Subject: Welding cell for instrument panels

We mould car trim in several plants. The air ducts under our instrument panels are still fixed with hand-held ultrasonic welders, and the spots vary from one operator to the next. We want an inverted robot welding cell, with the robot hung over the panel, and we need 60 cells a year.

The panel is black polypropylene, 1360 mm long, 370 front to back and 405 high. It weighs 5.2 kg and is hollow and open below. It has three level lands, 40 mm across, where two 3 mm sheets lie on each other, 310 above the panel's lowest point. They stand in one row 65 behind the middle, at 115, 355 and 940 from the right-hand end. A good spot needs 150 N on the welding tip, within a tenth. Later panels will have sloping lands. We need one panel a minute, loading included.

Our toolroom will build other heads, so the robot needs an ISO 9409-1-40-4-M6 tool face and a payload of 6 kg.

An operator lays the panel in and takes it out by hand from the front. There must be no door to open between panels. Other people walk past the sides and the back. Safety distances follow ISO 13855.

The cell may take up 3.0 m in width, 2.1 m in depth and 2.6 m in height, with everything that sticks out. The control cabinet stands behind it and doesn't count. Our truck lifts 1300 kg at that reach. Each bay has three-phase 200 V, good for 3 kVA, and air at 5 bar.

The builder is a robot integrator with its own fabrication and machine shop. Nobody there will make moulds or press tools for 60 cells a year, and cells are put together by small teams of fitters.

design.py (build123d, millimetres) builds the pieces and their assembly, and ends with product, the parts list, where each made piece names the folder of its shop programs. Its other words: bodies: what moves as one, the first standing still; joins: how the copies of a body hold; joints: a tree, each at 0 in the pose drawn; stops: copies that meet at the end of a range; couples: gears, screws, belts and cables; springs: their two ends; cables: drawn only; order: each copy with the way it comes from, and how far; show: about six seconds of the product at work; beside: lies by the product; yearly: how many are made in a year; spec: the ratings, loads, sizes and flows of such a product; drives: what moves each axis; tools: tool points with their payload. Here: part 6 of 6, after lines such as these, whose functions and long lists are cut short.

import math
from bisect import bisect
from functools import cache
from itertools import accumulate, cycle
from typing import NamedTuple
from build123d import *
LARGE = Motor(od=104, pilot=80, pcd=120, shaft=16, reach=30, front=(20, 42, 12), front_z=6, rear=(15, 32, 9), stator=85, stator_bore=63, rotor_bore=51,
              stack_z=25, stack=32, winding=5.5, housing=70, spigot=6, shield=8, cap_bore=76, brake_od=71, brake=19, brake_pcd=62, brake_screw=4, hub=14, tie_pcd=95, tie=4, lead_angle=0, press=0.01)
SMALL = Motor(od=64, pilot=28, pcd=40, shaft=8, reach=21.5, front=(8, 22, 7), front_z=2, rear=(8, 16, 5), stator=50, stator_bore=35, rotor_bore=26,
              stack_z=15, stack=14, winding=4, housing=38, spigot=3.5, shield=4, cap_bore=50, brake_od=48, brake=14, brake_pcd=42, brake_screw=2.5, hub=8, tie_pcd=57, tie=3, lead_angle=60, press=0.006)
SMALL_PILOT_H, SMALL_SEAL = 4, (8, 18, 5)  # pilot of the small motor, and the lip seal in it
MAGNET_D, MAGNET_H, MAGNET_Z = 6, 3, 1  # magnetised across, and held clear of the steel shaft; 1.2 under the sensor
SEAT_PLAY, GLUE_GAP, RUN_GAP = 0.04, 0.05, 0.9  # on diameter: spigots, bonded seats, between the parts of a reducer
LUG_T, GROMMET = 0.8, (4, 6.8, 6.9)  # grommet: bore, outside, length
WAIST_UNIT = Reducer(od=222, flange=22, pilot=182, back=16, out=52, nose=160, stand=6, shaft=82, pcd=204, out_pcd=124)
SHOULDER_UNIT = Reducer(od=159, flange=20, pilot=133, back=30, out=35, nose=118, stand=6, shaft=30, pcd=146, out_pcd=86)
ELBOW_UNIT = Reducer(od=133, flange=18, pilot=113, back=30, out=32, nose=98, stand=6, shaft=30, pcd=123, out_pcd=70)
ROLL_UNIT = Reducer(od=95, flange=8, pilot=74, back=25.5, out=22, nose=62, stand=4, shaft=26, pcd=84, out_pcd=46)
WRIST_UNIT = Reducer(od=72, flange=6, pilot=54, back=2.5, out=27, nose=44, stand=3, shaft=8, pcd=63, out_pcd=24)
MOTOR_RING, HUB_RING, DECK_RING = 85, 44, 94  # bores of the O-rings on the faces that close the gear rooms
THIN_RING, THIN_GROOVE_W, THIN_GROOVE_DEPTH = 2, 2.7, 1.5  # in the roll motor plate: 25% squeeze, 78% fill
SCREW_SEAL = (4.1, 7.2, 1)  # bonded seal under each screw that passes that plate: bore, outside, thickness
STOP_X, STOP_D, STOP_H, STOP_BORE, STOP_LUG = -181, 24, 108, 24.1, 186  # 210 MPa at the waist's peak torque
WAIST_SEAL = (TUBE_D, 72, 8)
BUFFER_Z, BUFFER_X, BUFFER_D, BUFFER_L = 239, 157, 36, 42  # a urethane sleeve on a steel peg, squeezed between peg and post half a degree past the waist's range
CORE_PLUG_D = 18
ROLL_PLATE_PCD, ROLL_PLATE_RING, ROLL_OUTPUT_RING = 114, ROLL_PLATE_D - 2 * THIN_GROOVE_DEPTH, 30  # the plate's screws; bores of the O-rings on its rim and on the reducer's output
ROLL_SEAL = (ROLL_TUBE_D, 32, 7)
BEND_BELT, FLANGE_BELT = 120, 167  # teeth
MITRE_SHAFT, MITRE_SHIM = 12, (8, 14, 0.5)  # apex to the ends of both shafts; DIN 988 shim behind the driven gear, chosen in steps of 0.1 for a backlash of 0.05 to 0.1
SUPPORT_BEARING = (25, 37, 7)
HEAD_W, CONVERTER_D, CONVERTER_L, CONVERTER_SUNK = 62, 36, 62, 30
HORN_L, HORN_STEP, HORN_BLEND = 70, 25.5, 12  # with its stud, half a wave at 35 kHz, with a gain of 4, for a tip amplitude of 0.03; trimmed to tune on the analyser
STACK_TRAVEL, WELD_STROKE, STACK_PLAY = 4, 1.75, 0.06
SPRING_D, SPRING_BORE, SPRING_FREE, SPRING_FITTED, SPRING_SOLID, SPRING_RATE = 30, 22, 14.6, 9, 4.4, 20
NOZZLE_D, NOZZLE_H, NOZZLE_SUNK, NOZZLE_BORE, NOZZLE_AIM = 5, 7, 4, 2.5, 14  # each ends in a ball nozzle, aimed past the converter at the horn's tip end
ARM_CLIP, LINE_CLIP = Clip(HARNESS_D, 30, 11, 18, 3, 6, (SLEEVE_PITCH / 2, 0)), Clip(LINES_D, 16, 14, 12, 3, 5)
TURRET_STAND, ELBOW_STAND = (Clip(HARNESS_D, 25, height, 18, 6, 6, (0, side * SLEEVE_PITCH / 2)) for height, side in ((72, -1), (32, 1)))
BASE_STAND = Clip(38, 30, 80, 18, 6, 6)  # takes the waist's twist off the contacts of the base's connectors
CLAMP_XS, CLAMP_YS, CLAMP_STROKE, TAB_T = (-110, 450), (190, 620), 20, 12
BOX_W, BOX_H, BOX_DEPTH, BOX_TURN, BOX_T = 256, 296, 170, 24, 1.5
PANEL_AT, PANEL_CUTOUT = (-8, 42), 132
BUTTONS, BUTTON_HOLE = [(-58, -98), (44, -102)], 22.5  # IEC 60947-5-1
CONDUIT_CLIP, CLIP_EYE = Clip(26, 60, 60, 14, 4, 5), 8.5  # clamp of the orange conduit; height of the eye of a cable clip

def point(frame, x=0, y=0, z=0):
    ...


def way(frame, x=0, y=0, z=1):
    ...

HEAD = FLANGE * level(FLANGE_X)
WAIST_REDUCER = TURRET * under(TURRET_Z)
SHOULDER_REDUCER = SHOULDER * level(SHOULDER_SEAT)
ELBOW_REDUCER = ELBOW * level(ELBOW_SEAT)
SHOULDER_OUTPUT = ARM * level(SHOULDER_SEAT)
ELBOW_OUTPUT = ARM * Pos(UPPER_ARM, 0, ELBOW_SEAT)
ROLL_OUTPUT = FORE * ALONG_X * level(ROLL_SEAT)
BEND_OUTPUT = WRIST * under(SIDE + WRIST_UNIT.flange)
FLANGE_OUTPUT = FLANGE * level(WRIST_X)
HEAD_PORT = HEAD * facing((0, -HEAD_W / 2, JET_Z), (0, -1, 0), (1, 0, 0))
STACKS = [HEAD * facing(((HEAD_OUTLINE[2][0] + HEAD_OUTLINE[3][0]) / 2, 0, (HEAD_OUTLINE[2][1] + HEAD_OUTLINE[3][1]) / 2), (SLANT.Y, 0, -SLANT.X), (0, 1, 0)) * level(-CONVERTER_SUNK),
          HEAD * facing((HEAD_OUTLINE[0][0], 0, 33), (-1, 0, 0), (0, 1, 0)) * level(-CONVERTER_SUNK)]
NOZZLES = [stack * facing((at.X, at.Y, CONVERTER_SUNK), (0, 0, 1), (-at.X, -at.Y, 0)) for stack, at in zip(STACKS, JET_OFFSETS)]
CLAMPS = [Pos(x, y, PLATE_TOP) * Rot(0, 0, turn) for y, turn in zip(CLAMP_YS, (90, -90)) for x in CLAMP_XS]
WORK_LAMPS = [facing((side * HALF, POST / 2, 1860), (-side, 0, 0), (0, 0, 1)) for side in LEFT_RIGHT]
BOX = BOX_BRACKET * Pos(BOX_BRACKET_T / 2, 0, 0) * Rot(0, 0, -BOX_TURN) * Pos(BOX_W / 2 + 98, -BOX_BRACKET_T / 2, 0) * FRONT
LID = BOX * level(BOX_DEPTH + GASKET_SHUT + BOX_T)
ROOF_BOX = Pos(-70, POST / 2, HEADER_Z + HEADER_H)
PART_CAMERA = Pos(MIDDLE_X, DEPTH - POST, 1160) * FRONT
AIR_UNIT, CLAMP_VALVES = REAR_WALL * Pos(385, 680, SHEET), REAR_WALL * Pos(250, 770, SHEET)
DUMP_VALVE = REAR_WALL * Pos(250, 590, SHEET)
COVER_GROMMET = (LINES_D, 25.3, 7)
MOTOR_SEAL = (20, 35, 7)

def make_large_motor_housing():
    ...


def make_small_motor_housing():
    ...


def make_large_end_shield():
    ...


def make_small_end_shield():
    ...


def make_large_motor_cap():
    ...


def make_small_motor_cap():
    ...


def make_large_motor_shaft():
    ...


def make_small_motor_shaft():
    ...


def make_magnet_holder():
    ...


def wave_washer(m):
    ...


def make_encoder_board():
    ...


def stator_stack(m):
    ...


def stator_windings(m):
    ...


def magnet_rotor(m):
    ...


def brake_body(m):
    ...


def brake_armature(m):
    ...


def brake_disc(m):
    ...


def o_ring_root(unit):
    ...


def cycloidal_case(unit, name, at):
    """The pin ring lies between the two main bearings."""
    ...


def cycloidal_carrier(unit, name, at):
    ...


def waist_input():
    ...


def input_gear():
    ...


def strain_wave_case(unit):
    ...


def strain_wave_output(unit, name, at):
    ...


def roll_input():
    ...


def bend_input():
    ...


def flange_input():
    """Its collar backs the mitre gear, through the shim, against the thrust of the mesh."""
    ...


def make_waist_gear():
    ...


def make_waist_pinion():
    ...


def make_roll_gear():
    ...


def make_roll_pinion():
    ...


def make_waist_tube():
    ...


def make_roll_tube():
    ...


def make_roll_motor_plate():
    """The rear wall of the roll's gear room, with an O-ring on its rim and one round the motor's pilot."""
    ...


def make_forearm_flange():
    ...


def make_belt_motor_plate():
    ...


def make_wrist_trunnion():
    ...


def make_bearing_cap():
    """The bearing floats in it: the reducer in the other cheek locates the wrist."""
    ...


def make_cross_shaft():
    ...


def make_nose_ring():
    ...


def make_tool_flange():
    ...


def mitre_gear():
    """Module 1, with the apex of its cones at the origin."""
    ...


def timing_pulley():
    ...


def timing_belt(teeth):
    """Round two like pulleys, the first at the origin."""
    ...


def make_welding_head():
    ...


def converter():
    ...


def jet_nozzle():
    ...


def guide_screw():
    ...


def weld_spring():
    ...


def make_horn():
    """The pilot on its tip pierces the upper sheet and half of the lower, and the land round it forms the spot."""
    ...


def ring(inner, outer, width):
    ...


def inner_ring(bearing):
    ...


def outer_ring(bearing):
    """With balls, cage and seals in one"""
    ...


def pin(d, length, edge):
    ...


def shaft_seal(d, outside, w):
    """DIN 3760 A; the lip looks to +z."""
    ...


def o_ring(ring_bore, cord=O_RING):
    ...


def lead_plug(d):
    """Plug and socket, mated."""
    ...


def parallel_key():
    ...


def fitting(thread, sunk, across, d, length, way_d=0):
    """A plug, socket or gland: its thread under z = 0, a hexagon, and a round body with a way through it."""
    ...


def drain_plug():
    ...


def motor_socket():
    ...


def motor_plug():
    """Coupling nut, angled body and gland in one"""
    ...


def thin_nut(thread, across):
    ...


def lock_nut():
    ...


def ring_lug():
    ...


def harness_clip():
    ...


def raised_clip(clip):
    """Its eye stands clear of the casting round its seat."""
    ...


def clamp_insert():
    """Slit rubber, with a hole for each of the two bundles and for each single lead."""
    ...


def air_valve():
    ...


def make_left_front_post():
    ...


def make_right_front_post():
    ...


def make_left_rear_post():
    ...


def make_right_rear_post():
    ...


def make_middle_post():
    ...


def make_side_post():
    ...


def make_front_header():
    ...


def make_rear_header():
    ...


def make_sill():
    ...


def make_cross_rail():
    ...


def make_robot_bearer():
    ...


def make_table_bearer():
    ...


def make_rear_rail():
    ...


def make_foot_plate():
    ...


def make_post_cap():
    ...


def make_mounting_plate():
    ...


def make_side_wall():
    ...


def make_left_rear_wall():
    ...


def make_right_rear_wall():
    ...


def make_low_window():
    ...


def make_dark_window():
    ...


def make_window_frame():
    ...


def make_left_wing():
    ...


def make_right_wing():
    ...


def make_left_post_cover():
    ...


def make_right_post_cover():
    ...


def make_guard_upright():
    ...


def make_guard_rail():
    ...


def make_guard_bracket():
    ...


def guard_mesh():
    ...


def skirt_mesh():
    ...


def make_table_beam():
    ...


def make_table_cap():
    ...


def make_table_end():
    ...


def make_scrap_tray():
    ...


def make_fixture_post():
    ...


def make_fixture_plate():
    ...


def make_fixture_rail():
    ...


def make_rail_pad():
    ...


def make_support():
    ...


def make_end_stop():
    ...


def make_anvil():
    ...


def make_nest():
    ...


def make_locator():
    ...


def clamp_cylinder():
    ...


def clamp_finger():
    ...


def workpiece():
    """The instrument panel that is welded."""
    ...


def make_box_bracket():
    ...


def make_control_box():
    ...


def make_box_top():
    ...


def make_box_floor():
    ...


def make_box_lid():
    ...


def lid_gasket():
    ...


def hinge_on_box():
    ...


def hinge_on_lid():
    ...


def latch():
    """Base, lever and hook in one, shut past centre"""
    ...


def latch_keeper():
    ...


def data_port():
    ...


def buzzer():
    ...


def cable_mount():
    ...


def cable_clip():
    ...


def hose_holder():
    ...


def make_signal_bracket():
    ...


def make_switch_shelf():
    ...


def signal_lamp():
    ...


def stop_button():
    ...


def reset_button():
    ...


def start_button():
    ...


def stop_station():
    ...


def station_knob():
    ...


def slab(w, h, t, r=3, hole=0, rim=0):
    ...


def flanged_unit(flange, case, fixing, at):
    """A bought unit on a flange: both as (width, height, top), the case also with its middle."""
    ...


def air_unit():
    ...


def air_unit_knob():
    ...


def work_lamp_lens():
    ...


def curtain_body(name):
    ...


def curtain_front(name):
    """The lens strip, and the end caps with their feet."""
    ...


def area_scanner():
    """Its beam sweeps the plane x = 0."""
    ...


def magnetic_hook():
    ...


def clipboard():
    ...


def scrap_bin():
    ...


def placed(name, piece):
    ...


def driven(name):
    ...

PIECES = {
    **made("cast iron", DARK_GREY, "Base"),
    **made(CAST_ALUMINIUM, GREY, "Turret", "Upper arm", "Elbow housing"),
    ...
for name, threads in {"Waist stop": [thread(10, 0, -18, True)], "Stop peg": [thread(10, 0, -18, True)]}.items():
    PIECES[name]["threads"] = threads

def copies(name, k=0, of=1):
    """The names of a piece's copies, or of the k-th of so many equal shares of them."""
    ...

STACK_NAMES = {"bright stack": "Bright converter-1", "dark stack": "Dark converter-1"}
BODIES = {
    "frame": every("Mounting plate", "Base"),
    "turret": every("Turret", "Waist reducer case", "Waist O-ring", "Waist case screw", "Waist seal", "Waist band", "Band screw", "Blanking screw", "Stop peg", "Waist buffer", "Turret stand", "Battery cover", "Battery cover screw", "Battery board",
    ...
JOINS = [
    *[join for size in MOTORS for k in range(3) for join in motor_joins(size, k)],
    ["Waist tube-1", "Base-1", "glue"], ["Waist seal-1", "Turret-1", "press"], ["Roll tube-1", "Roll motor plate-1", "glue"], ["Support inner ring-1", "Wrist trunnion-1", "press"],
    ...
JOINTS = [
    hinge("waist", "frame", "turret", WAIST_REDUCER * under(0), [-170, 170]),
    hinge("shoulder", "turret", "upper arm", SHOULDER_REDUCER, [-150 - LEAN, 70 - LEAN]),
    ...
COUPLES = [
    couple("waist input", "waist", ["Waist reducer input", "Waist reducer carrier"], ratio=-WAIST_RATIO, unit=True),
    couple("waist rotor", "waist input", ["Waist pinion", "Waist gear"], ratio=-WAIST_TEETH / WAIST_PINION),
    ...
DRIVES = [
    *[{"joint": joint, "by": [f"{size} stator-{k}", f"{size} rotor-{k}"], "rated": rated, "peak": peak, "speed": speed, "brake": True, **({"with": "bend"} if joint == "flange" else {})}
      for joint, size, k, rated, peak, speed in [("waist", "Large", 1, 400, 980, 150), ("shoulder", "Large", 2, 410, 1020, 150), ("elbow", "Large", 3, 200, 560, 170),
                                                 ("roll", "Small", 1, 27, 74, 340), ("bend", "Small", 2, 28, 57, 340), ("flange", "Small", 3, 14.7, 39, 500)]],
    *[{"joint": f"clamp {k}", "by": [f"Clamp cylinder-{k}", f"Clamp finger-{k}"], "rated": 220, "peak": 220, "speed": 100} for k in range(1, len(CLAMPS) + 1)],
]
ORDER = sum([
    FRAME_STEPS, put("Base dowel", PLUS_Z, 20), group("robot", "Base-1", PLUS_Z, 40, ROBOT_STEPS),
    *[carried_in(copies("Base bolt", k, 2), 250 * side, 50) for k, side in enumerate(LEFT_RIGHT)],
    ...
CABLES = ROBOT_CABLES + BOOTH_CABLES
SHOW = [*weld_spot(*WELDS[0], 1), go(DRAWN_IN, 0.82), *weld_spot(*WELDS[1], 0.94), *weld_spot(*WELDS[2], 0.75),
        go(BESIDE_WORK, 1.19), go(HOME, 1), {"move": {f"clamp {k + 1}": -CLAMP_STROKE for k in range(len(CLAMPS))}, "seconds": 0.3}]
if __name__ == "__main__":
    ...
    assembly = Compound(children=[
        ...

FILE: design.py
        *placed("Waist buffer", ring(STOP_D + GLUE_GAP, BUFFER_D, BUFFER_L)),  # Waist buffer
        *placed("Waist tube", make_waist_tube()),  # Waist tube
        *placed("Waist seal", shaft_seal(*WAIST_SEAL)),  # Waist seal
        *placed("Waist gear", make_waist_gear()),  # Waist gear
        *placed("Waist pinion", make_waist_pinion()),  # Waist pinion
        *placed("Pinion washer", ring(5.3, 24, 3)),  # Pinion washer
        *placed("Waist reducer case", cycloidal_case(WAIST_UNIT, "Waist case screw", WAIST_REDUCER)),  # Waist reducer case
        *placed("Shoulder reducer case", cycloidal_case(SHOULDER_UNIT, "Shoulder case screw", SHOULDER_REDUCER)),  # Shoulder reducer case
        *placed("Elbow reducer case", cycloidal_case(ELBOW_UNIT, "Elbow case screw", ELBOW_REDUCER)),  # Elbow reducer case
        *placed("Waist reducer carrier", cycloidal_carrier(WAIST_UNIT, "Waist carrier screw", WAIST_REDUCER)),  # Waist reducer carrier
        *placed("Shoulder reducer carrier", cycloidal_carrier(SHOULDER_UNIT, "Shoulder hub screw", SHOULDER_OUTPUT)),  # Shoulder reducer carrier
        *placed("Elbow reducer carrier", cycloidal_carrier(ELBOW_UNIT, "Elbow hub screw", ELBOW_OUTPUT)),  # Elbow reducer carrier
        *placed("Waist O-ring", o_ring(o_ring_root(WAIST_UNIT))),  # Waist O-ring
        *placed("Shoulder O-ring", o_ring(o_ring_root(SHOULDER_UNIT))),  # Shoulder O-ring
        *placed("Elbow O-ring", o_ring(o_ring_root(ELBOW_UNIT))),  # Elbow O-ring
        *placed("Waist reducer input", waist_input()),  # Waist reducer input
        *placed("Shoulder input gear", input_gear()),  # Shoulder input gear
        *placed("Elbow input gear", input_gear()),  # Elbow input gear
        *placed("Roll reducer case", strain_wave_case(ROLL_UNIT)),  # Roll reducer case
        *placed("Roll reducer output", strain_wave_output(ROLL_UNIT, "Roll output screw", ROLL_OUTPUT)),  # Roll reducer output
        *placed("Roll reducer input", roll_input()),  # Roll reducer input
        *placed("Bend reducer case", strain_wave_case(WRIST_UNIT)),  # Bend reducer case
        *placed("Bend reducer output", strain_wave_output(WRIST_UNIT, "Bend output screw", BEND_OUTPUT)),  # Bend reducer output
        *placed("Bend reducer input", bend_input()),  # Bend reducer input
        *placed("Flange reducer case", strain_wave_case(WRIST_UNIT)),  # Flange reducer case
        *placed("Flange reducer output", strain_wave_output(WRIST_UNIT, "Flange screw", FLANGE_OUTPUT)),  # Flange reducer output
        *placed("Flange reducer input", flange_input()),  # Flange reducer input
        *placed("Hub dowel", pin(8, 20, 0.8)),  # Hub dowel
        *placed("Grease plug", fitting(10, 10, 14, 7, 12)),  # Grease plug
        *placed("Drain plug", drain_plug()),  # Drain plug
        *placed("Core plug", pin(CORE_PLUG_D + 0.3, 9, 0.8)),  # Core plug
        *placed("Harness clip", harness_clip()),  # Harness clip
        *placed("Turret stand", raised_clip(TURRET_STAND)),  # Turret stand
        *placed("Elbow stand", raised_clip(ELBOW_STAND)),  # Elbow stand
        *placed("Base stand", raised_clip(BASE_STAND)),  # Base stand
        *placed("Stand insert", clamp_insert()),  # Stand insert

        *placed("Line clip", raised_clip(LINE_CLIP)),  # Line clip
        *placed("Cover grommet", ring(*COVER_GROMMET)),  # Cover grommet
        *placed("Lead plug", lead_plug(10)),  # Lead plug
        *placed("Signal plug", lead_plug(8)),  # Signal plug
        *placed("Deck O-ring", o_ring(DECK_RING)),  # Deck O-ring
        *placed("Motor O-ring", o_ring(MOTOR_RING)),  # Motor O-ring
        *placed("Hub O-ring", o_ring(HUB_RING)),  # Hub O-ring
        *placed("Roll O-ring", o_ring(o_ring_root(ROLL_UNIT))),  # Roll O-ring
        *placed("Output O-ring", o_ring(ROLL_OUTPUT_RING)),  # Output O-ring
        *placed("Plate O-ring", o_ring(ROLL_PLATE_RING, THIN_RING)),  # Plate O-ring
        *placed("Pilot O-ring", o_ring(SMALL.pilot, THIN_RING)),  # Pilot O-ring
        *placed("Screw seal", ring(*SCREW_SEAL)),  # Screw seal
        *placed("Large motor housing", make_large_motor_housing()),  # Large motor housing
        *placed("Large end shield", make_large_end_shield()),  # Large end shield
        *placed("Large motor cap", make_large_motor_cap()),  # Large motor cap
        *placed("Large stator", stator_stack(LARGE)),  # Large stator
        *placed("Large windings", stator_windings(LARGE)),  # Large windings
        *placed("Large front outer ring", outer_ring(LARGE.front)),  # Large front outer ring
        *placed("Large rear outer ring", outer_ring(LARGE.rear)),  # Large rear outer ring
        *placed("Large wave washer", wave_washer(LARGE)),  # Large wave washer
        *placed("Large brake", brake_body(LARGE)),  # Large brake
        *placed("Large brake armature", brake_armature(LARGE)),  # Large brake armature
        *placed("Large motor shaft", make_large_motor_shaft()),  # Large motor shaft
        *placed("Large rotor", magnet_rotor(LARGE)),  # Large rotor
        *placed("Large front inner ring", inner_ring(LARGE.front)),  # Large front inner ring
        *placed("Large rear inner ring", inner_ring(LARGE.rear)),  # Large rear inner ring
        *placed("Large brake disc", brake_disc(LARGE)),  # Large brake disc
        *placed("Small motor housing", make_small_motor_housing()),  # Small motor housing
        *placed("Small end shield", make_small_end_shield()),  # Small end shield
        *placed("Small motor cap", make_small_motor_cap()),  # Small motor cap
        *placed("Small stator", stator_stack(SMALL)),  # Small stator
        *placed("Small windings", stator_windings(SMALL)),  # Small windings
        *placed("Small front outer ring", outer_ring(SMALL.front)),  # Small front outer ring
        *placed("Small rear outer ring", outer_ring(SMALL.rear)),  # Small rear outer ring
        *placed("Small wave washer", wave_washer(SMALL)),  # Small wave washer
        *placed("Small brake", brake_body(SMALL)),  # Small brake
        *placed("Small brake armature", brake_armature(SMALL)),  # Small brake armature
        *placed("Small motor shaft", make_small_motor_shaft()),  # Small motor shaft
        *placed("Small rotor", magnet_rotor(SMALL)),  # Small rotor
        *placed("Small front inner ring", inner_ring(SMALL.front)),  # Small front inner ring
        *placed("Small rear inner ring", inner_ring(SMALL.rear)),  # Small rear inner ring
        *placed("Small brake disc", brake_disc(SMALL)),  # Small brake disc
        *placed("Encoder board", make_encoder_board()),  # Encoder board
        *placed("Magnet holder", make_magnet_holder()),  # Magnet holder
        *placed("Encoder magnet", pin(MAGNET_D, MAGNET_H, 0.15)),  # Encoder magnet
        *placed("Motor seal", shaft_seal(*MOTOR_SEAL)),  # Motor seal
        *placed("Small motor seal", shaft_seal(*SMALL_SEAL)),  # Small motor seal
        *placed("Motor key", parallel_key()),  # Motor key
        *placed("Motor socket", motor_socket()),  # Motor socket
        *placed("Encoder socket", motor_socket()),  # Encoder socket
        *placed("Motor plug", motor_plug()),  # Motor plug
        *placed("Encoder plug", motor_plug()),  # Encoder plug
        *placed("Motor grommet", ring(*GROMMET)),  # Motor grommet
        *placed("Roll gear", make_roll_gear()),  # Roll gear
        *placed("Roll pinion", make_roll_pinion()),  # Roll pinion
        *placed("Roll motor plate", make_roll_motor_plate()),  # Roll motor plate
        *placed("Roll tube", make_roll_tube()),  # Roll tube
        *placed("Roll seal", shaft_seal(*ROLL_SEAL)),  # Roll seal
        *placed("Air valve", air_valve()),  # Air valve
        *placed("Forearm flange", make_forearm_flange()),  # Forearm flange
        *placed("Belt motor plate", make_belt_motor_plate()),  # Belt motor plate
        *placed("Pulley", timing_pulley()),  # Pulley
        *placed("Bend belt", timing_belt(BEND_BELT)),  # Bend belt
        *placed("Flange belt", timing_belt(FLANGE_BELT)),  # Flange belt
        *placed("Wrist trunnion", make_wrist_trunnion()),  # Wrist trunnion
        *placed("Bearing cap", make_bearing_cap()),  # Bearing cap
        *placed("Cross shaft", make_cross_shaft()),  # Cross shaft
        *placed("Mitre gear", mitre_gear()),  # Mitre gear
        *placed("Mitre shim", ring(*MITRE_SHIM)),  # Mitre shim
        *placed("Shaft inner ring", inner_ring(SMALL.rear)),  # Shaft inner ring
        *placed("Shaft outer ring", outer_ring(SMALL.rear)),  # Shaft outer ring
        *placed("Support inner ring", inner_ring(SUPPORT_BEARING)),  # Support inner ring
        *placed("Support outer ring", outer_ring(SUPPORT_BEARING)),  # Support outer ring
        *placed("Nose ring", make_nose_ring()),  # Nose ring
        *placed("Tool flange", make_tool_flange()),  # Tool flange
        *placed("Flange dowel", pin(6, 12, 0.6)),  # Flange dowel
        *placed("Earth lug", ring_lug()),  # Earth lug
        *placed("Air fitting", fitting(5, 4, 10, 10, 18, 2.8)),  # Air fitting
        *placed("Jet nozzle", jet_nozzle()),  # Jet nozzle
        *placed("Welding head", make_welding_head()),  # Welding head
        *placed("Bright converter", converter()),  # Bright converter
        *placed("Dark converter", converter()),  # Dark converter
        *placed("Horn", make_horn()),  # Horn
        *placed("Converter screw", guide_screw()),  # Converter screw
        *placed("Weld spring", weld_spring()),  # Weld spring
        *placed("Left front post", make_left_front_post()),  # Left front post
        *placed("Right front post", make_right_front_post()),  # Right front post
        *placed("Left rear post", make_left_rear_post()),  # Left rear post
        *placed("Right rear post", make_right_rear_post()),  # Right rear post
        *placed("Middle post", make_middle_post()),  # Middle post
        *placed("Side post", make_side_post()),  # Side post
        *placed("Foot plate", make_foot_plate()),  # Foot plate
        *placed("Post cap", make_post_cap()),  # Post cap
        *placed("Front header", make_front_header()),  # Front header
        *placed("Rear header", make_rear_header()),  # Rear header
        *placed("Sill", make_sill()),  # Sill
        *placed("Cross rail", make_cross_rail()),  # Cross rail
        *placed("Robot bearer", make_robot_bearer()),  # Robot bearer
        *placed("Table bearer", make_table_bearer()),  # Table bearer
        *placed("Mounting plate", make_mounting_plate()),  # Mounting plate
        *placed("Rear rail", make_rear_rail()),  # Rear rail
        *placed("Side wall", make_side_wall()),  # Side wall
        *placed("Left rear wall", make_left_rear_wall()),  # Left rear wall
        *placed("Right rear wall", make_right_rear_wall()),  # Right rear wall
        *placed("Low window", make_low_window()),  # Low window
        *placed("Dark window", make_dark_window()),  # Dark window
        *placed("Window frame", make_window_frame()),  # Window frame
        *placed("Left wing", make_left_wing()),  # Left wing
        *placed("Right wing", make_right_wing()),  # Right wing
        *placed("Left post cover", make_left_post_cover()),  # Left post cover
        *placed("Right post cover", make_right_post_cover()),  # Right post cover
        *placed("Guard upright", make_guard_upright()),  # Guard upright
        *placed("Guard rail", make_guard_rail()),  # Guard rail
        *placed("Guard mesh", guard_mesh()),  # Guard mesh
        *placed("Guard bracket", make_guard_bracket()),  # Guard bracket
        *placed("Skirt", skirt_mesh()),  # Skirt
        *placed("Table beam", make_table_beam()),  # Table beam
        *placed("Table cap", make_table_cap()),  # Table cap
        *placed("Table end", make_table_end()),  # Table end
        *placed("Scrap tray", make_scrap_tray()),  # Scrap tray
        *placed("Fixture post", make_fixture_post()),  # Fixture post
        *placed("Fixture plate", make_fixture_plate()),  # Fixture plate
        *placed("Fixture rail", make_fixture_rail()),  # Fixture rail
        *placed("Rail pad", make_rail_pad()),  # Rail pad
        *placed("Support", make_support()),  # Support
        *placed("End stop", make_end_stop()),  # End stop
        *placed("Anvil", make_anvil()),  # Anvil
        *placed("Nest", make_nest()),  # Nest
        *placed("Locator", make_locator()),  # Locator
        *placed("Clamp cylinder", clamp_cylinder()),  # Clamp cylinder
        *placed("Clamp finger", clamp_finger()),  # Clamp finger
        *placed("Instrument panel", workpiece()),  # Instrument panel
        *placed("Box bracket", make_box_bracket()),  # Box bracket
        *placed("Control box", make_control_box()),  # Control box
        *placed("Box top", make_box_top()),  # Box top
        *placed("Box floor", make_box_floor()),  # Box floor
        *placed("Box lid", make_box_lid()),  # Box lid
        *placed("Lid gasket", lid_gasket()),  # Lid gasket
        *placed("Box hinge", hinge_on_box()),  # Box hinge
        *placed("Lid hinge", hinge_on_lid()),  # Lid hinge
        *placed("Latch", latch()),  # Latch
        *placed("Latch keeper", latch_keeper()),  # Latch keeper
        *placed("Box label", slab(66, 24, 1)),  # Box label
        *placed("Buzzer", buzzer()),  # Buzzer
        *placed("Touch panel", flanged_unit((156, 156, 4), (PANEL_CUTOUT - 2, PANEL_CUTOUT - 2, -38, 0), "Panel screw", LID * Pos(*PANEL_AT))),  # Touch panel
        *placed("Touch screen", slab(92, 100, 1)),  # Touch screen
        *placed("Safety relay", flanged_unit((140, 20, 3), (100, 100, 90, -42), "Relay screw", BOX * Pos(0, 124, BOX_T))),  # Safety relay
        *placed("Data port", data_port()),  # Data port
        *placed("Conduit gland", fitting(22, 12, 32, 30, 42, 16)),  # Conduit gland
        *placed("Legend plate", slab(52, 62, 1, hole=BUTTON_HOLE)),  # Legend plate
        *placed("Stop button", stop_button()),  # Stop button
        *placed("Reset legend", slab(40, 52, 1, hole=BUTTON_HOLE)),  # Reset legend
        *placed("Reset button", reset_button()),  # Reset button
        *placed("Switch shelf", make_switch_shelf()),  # Switch shelf
        *placed("Stop station", stop_station()),  # Stop station
        *placed("Station knob", station_knob()),  # Station knob
        *placed("Start button", start_button()),  # Start button
        *placed("Signal bracket", make_signal_bracket()),  # Signal bracket
        *placed("Green lamp", signal_lamp()),  # Green lamp
        *placed("Blue lamp", signal_lamp()),  # Blue lamp
        *placed("Red lamp", signal_lamp()),  # Red lamp
        *placed("Panel nut", thin_nut(22, 27)),  # Panel nut
        *placed("Work lamp", flanged_unit((210, 80, 10), (180, 96, 14, 0), "Work lamp screw", WORK_LAMPS[0])),  # Work lamp
        *placed("Work lamp lens", work_lamp_lens()),  # Work lamp lens
        *placed("Roof box", flanged_unit((464, 70, 3), (420, 90, 110, 0), "Roof box screw", ROOF_BOX)),  # Roof box
        *placed("Part camera", flanged_unit((70, 140, 4), (96, 104, 70, 0), "Camera screw", PART_CAMERA)),  # Part camera
        *placed("Camera lens", slab(44, 34, 2)),  # Camera lens
        *placed("Outer curtain", curtain_body("Outer")),  # Outer curtain
        *placed("Outer curtain front", curtain_front("Outer")),  # Outer curtain front
        *placed("Sloping curtain", curtain_body("Sloping")),  # Sloping curtain
        *placed("Sloping curtain front", curtain_front("Sloping")),  # Sloping curtain front
        *placed("Upright curtain", curtain_body("Upright")),  # Upright curtain
        *placed("Upright curtain front", curtain_front("Upright")),  # Upright curtain front
        *placed("Air unit", air_unit()),  # Air unit
        *placed("Air unit knob", air_unit_knob()),  # Air unit knob
        *placed("Clamp valve", flanged_unit((70, 140, 4), (120, 100, 42, 0), "Air unit screw", CLAMP_VALVES)),  # Clamp valve
        *placed("Dump valve", flanged_unit((50, 140, 4), (60, 100, 52, 0), "Air unit screw", DUMP_VALVE)),  # Dump valve
        *placed("Cable mount", cable_mount()),  # Cable mount
        *placed("Area scanner", area_scanner()),  # Area scanner
        *placed("Hose holder", hose_holder()),  # Hose holder
        *placed("Conduit clamp", raised_clip(CONDUIT_CLIP)),  # Conduit clamp
        *placed("Cable clip", cable_clip()),  # Cable clip
        *placed("Warning sign", slab(230, 62, 1)),  # Warning sign
        *placed("Notice frame", slab(385, 260, 2, rim=7)),  # Notice frame
        *placed("Hook", magnetic_hook()),  # Hook
        *placed("Clipboard", clipboard()),  # Clipboard
        *placed("Scrap bin", scrap_bin()),  # Scrap bin
        *driven("Large tie screw"),  # Large tie screw
        *driven("Large brake screw"),  # Large brake screw
        *driven("Large board screw"),  # Large board screw
        *driven("Small tie screw"),  # Small tie screw
        *driven("Small brake screw"),  # Small brake screw
        *driven("Small board screw"),  # Small board screw
        *driven("Base bolt"),  # Base bolt
        *driven("Waist carrier screw"),  # Waist carrier screw
        *driven("Waist case screw"),  # Waist case screw
        *driven("Waist gear screw"),  # Waist gear screw
        *driven("Pinion screw"),  # Pinion screw
        *driven("Large motor screw"),  # Large motor screw
        *driven("Input gear screw"),  # Input gear screw
        *driven("Band screw"),  # Band screw
        *driven("Blanking screw"),  # Blanking screw
        *driven("Connector plate screw"),  # Connector plate screw
        *driven("Battery cover screw"),  # Battery cover screw
        *driven("Battery board screw"),  # Battery board screw
        *driven("Shoulder case screw"),  # Shoulder case screw
        *driven("Shoulder hub screw"),  # Shoulder hub screw
        *driven("Elbow case screw"),  # Elbow case screw
        *driven("Elbow hub screw"),  # Elbow hub screw
        *driven("Clip screw"),  # Clip screw
        *driven("Stand screw"),  # Stand screw
        *driven("Line clip screw"),  # Line clip screw
        *driven("Roll case screw"),  # Roll case screw
        *driven("Roll gear screw"),  # Roll gear screw
        *driven("Roll motor screw"),  # Roll motor screw
        *driven("Roll plate screw"),  # Roll plate screw
        *driven("Roll pinion screw"),  # Roll pinion screw
        *driven("Rear cover screw"),  # Rear cover screw
        *driven("Valve screw"),  # Valve screw
        *driven("Roll output screw"),  # Roll output screw
        *driven("Forearm screw"),  # Forearm screw
        *driven("Belt motor screw"),  # Belt motor screw
        *driven("Belt plate screw"),  # Belt plate screw
        *driven("Bend case screw"),  # Bend case screw
        *driven("Cheek screw"),  # Cheek screw
        *driven("Bend output screw"),  # Bend output screw
        *driven("Trunnion screw"),  # Trunnion screw
        *driven("Mitre screw"),  # Mitre screw
        *driven("Pulley screw"),  # Pulley screw
        *driven("Nose screw"),  # Nose screw
        *driven("Flange screw"),  # Flange screw
        *driven("Side cover screw"),  # Side cover screw
        *driven("Head screw"),  # Head screw
        *driven("Horn stud"),  # Horn stud
        *driven("Earth screw"),  # Earth screw
        *driven("Subframe bolt"),  # Subframe bolt
        *driven("Fixture bolt"),  # Fixture bolt
        *driven("Tray screw"),  # Tray screw
        *driven("Support screw"),  # Support screw
        *driven("Rail screw"),  # Rail screw
        *driven("Pad screw"),  # Pad screw
        *driven("Nest screw"),  # Nest screw
        *driven("Clamp screw"),  # Clamp screw
        *driven("Side wall screw"),  # Side wall screw
        *driven("Rear wall screw"),  # Rear wall screw
        *driven("Window screw"),  # Window screw
        *driven("Window frame screw"),  # Window frame screw
        *driven("Wing bolt"),  # Wing bolt
        *driven("Post cover screw"),  # Post cover screw
        *driven("Guard joint screw"),  # Guard joint screw
        *driven("Guard bracket screw"),  # Guard bracket screw
        *driven("Skirt screw"),  # Skirt screw
        *driven("Outer curtain screw"),  # Outer curtain screw
        *driven("Inner curtain screw"),  # Inner curtain screw
        *driven("Work lamp screw"),  # Work lamp screw
        *driven("Signal bracket screw"),  # Signal bracket screw
        *driven("Roof box screw"),  # Roof box screw
        *driven("Camera screw"),  # Camera screw
        *driven("Air unit screw"),  # Air unit screw
        *driven("Plate holder screw"),  # Plate holder screw
        *driven("Wall holder screw"),  # Wall holder screw
        *driven("Conduit clamp screw"),  # Conduit clamp screw
        *driven("Scanner screw"),  # Scanner screw
        *driven("Shelf screw"),  # Shelf screw
        *driven("Box bracket screw"),  # Box bracket screw
        *driven("Box screw"),  # Box screw
        *driven("Relay screw"),  # Relay screw
        *driven("Panel screw"),  # Panel screw
        *driven("Lid screw"),  # Lid screw
        *driven("Latch screw"),  # Latch screw
        *driven("Port screw"),  # Port screw
        *placed("Window nut", lock_nut()),  # Window nut
        *placed("Window frame nut", lock_nut()),  # Window frame nut
        *placed("Post cover nut", lock_nut()),  # Post cover nut
        *placed("Outer curtain nut", lock_nut()),  # Outer curtain nut
        *placed("Air unit nut", lock_nut()),  # Air unit nut
        *placed("Wall holder nut", lock_nut()),  # Wall holder nut
        *placed("Conduit clamp nut", lock_nut()),  # Conduit clamp nut
        *placed("Scanner nut", lock_nut()),  # Scanner nut
        *placed("Shelf nut", lock_nut()),  # Shelf nut
        *placed("Box bracket nut", lock_nut()),  # Box bracket nut
        *placed("Relay nut", lock_nut()),  # Relay nut
    ])

product = {
    "name": "Inverted robot welding cell",
    "yearly": 60,
    "pieces": PIECES,
    "bodies": BODIES,
    "joins": JOINS,
    "joints": JOINTS,
    "stops": [{"joint": f"clamp {k}", "at": at, "between": [f"Clamp finger-{k}", other]}
              for k in range(1, len(CLAMPS) + 1) for at, other in ((-CLAMP_STROKE, f"Clamp cylinder-{k}"), (0, "Instrument panel-1"))]
             + [{"joint": name, "at": at, "between": [can, other]}
                for (name, can), guide in zip(STACK_NAMES.items(), copies("Converter screw")) for at, other in ((-STACK_TRAVEL, "Welding head-1"), (0, guide))],
    "springs": [{"copy": spring, "from": ["head", point(stack, z=-SPRING_FITTED)], "to": [name, point(stack)]} for spring, name, stack in zip(copies("Weld spring"), STACK_NAMES, STACKS)],
    "couples": COUPLES,
    "drives": DRIVES,
    "tools": [{"on": "Tool flange-1", "at": point(HEAD), "payload_kg": 6}],
    "cables": CABLES,
    "order": ORDER,
    "show": SHOW,
    "beside": ["Scrap bin-1"],
    "spec": {"grams": 1070000, "volts": 200, "watts": 3000, "mates": [["Tool flange-1", "PCD 40"]],
             "loads": [{"on": f"Horn-{k + 1}", "newtons": 150, "way": way(stack, 0, 0, -1), "at": point(stack, z=CONVERTER_L + HORN_L)} for k, stack in enumerate(STACKS)],
             "flows": [{"of": "air", "bar": 5, "in": point(HEAD_PORT, z=12), "out": point(nozzle, z=NOZZLE_H - 1), "bore": NOZZLE_BORE} for nozzle in NOZZLES]},
}
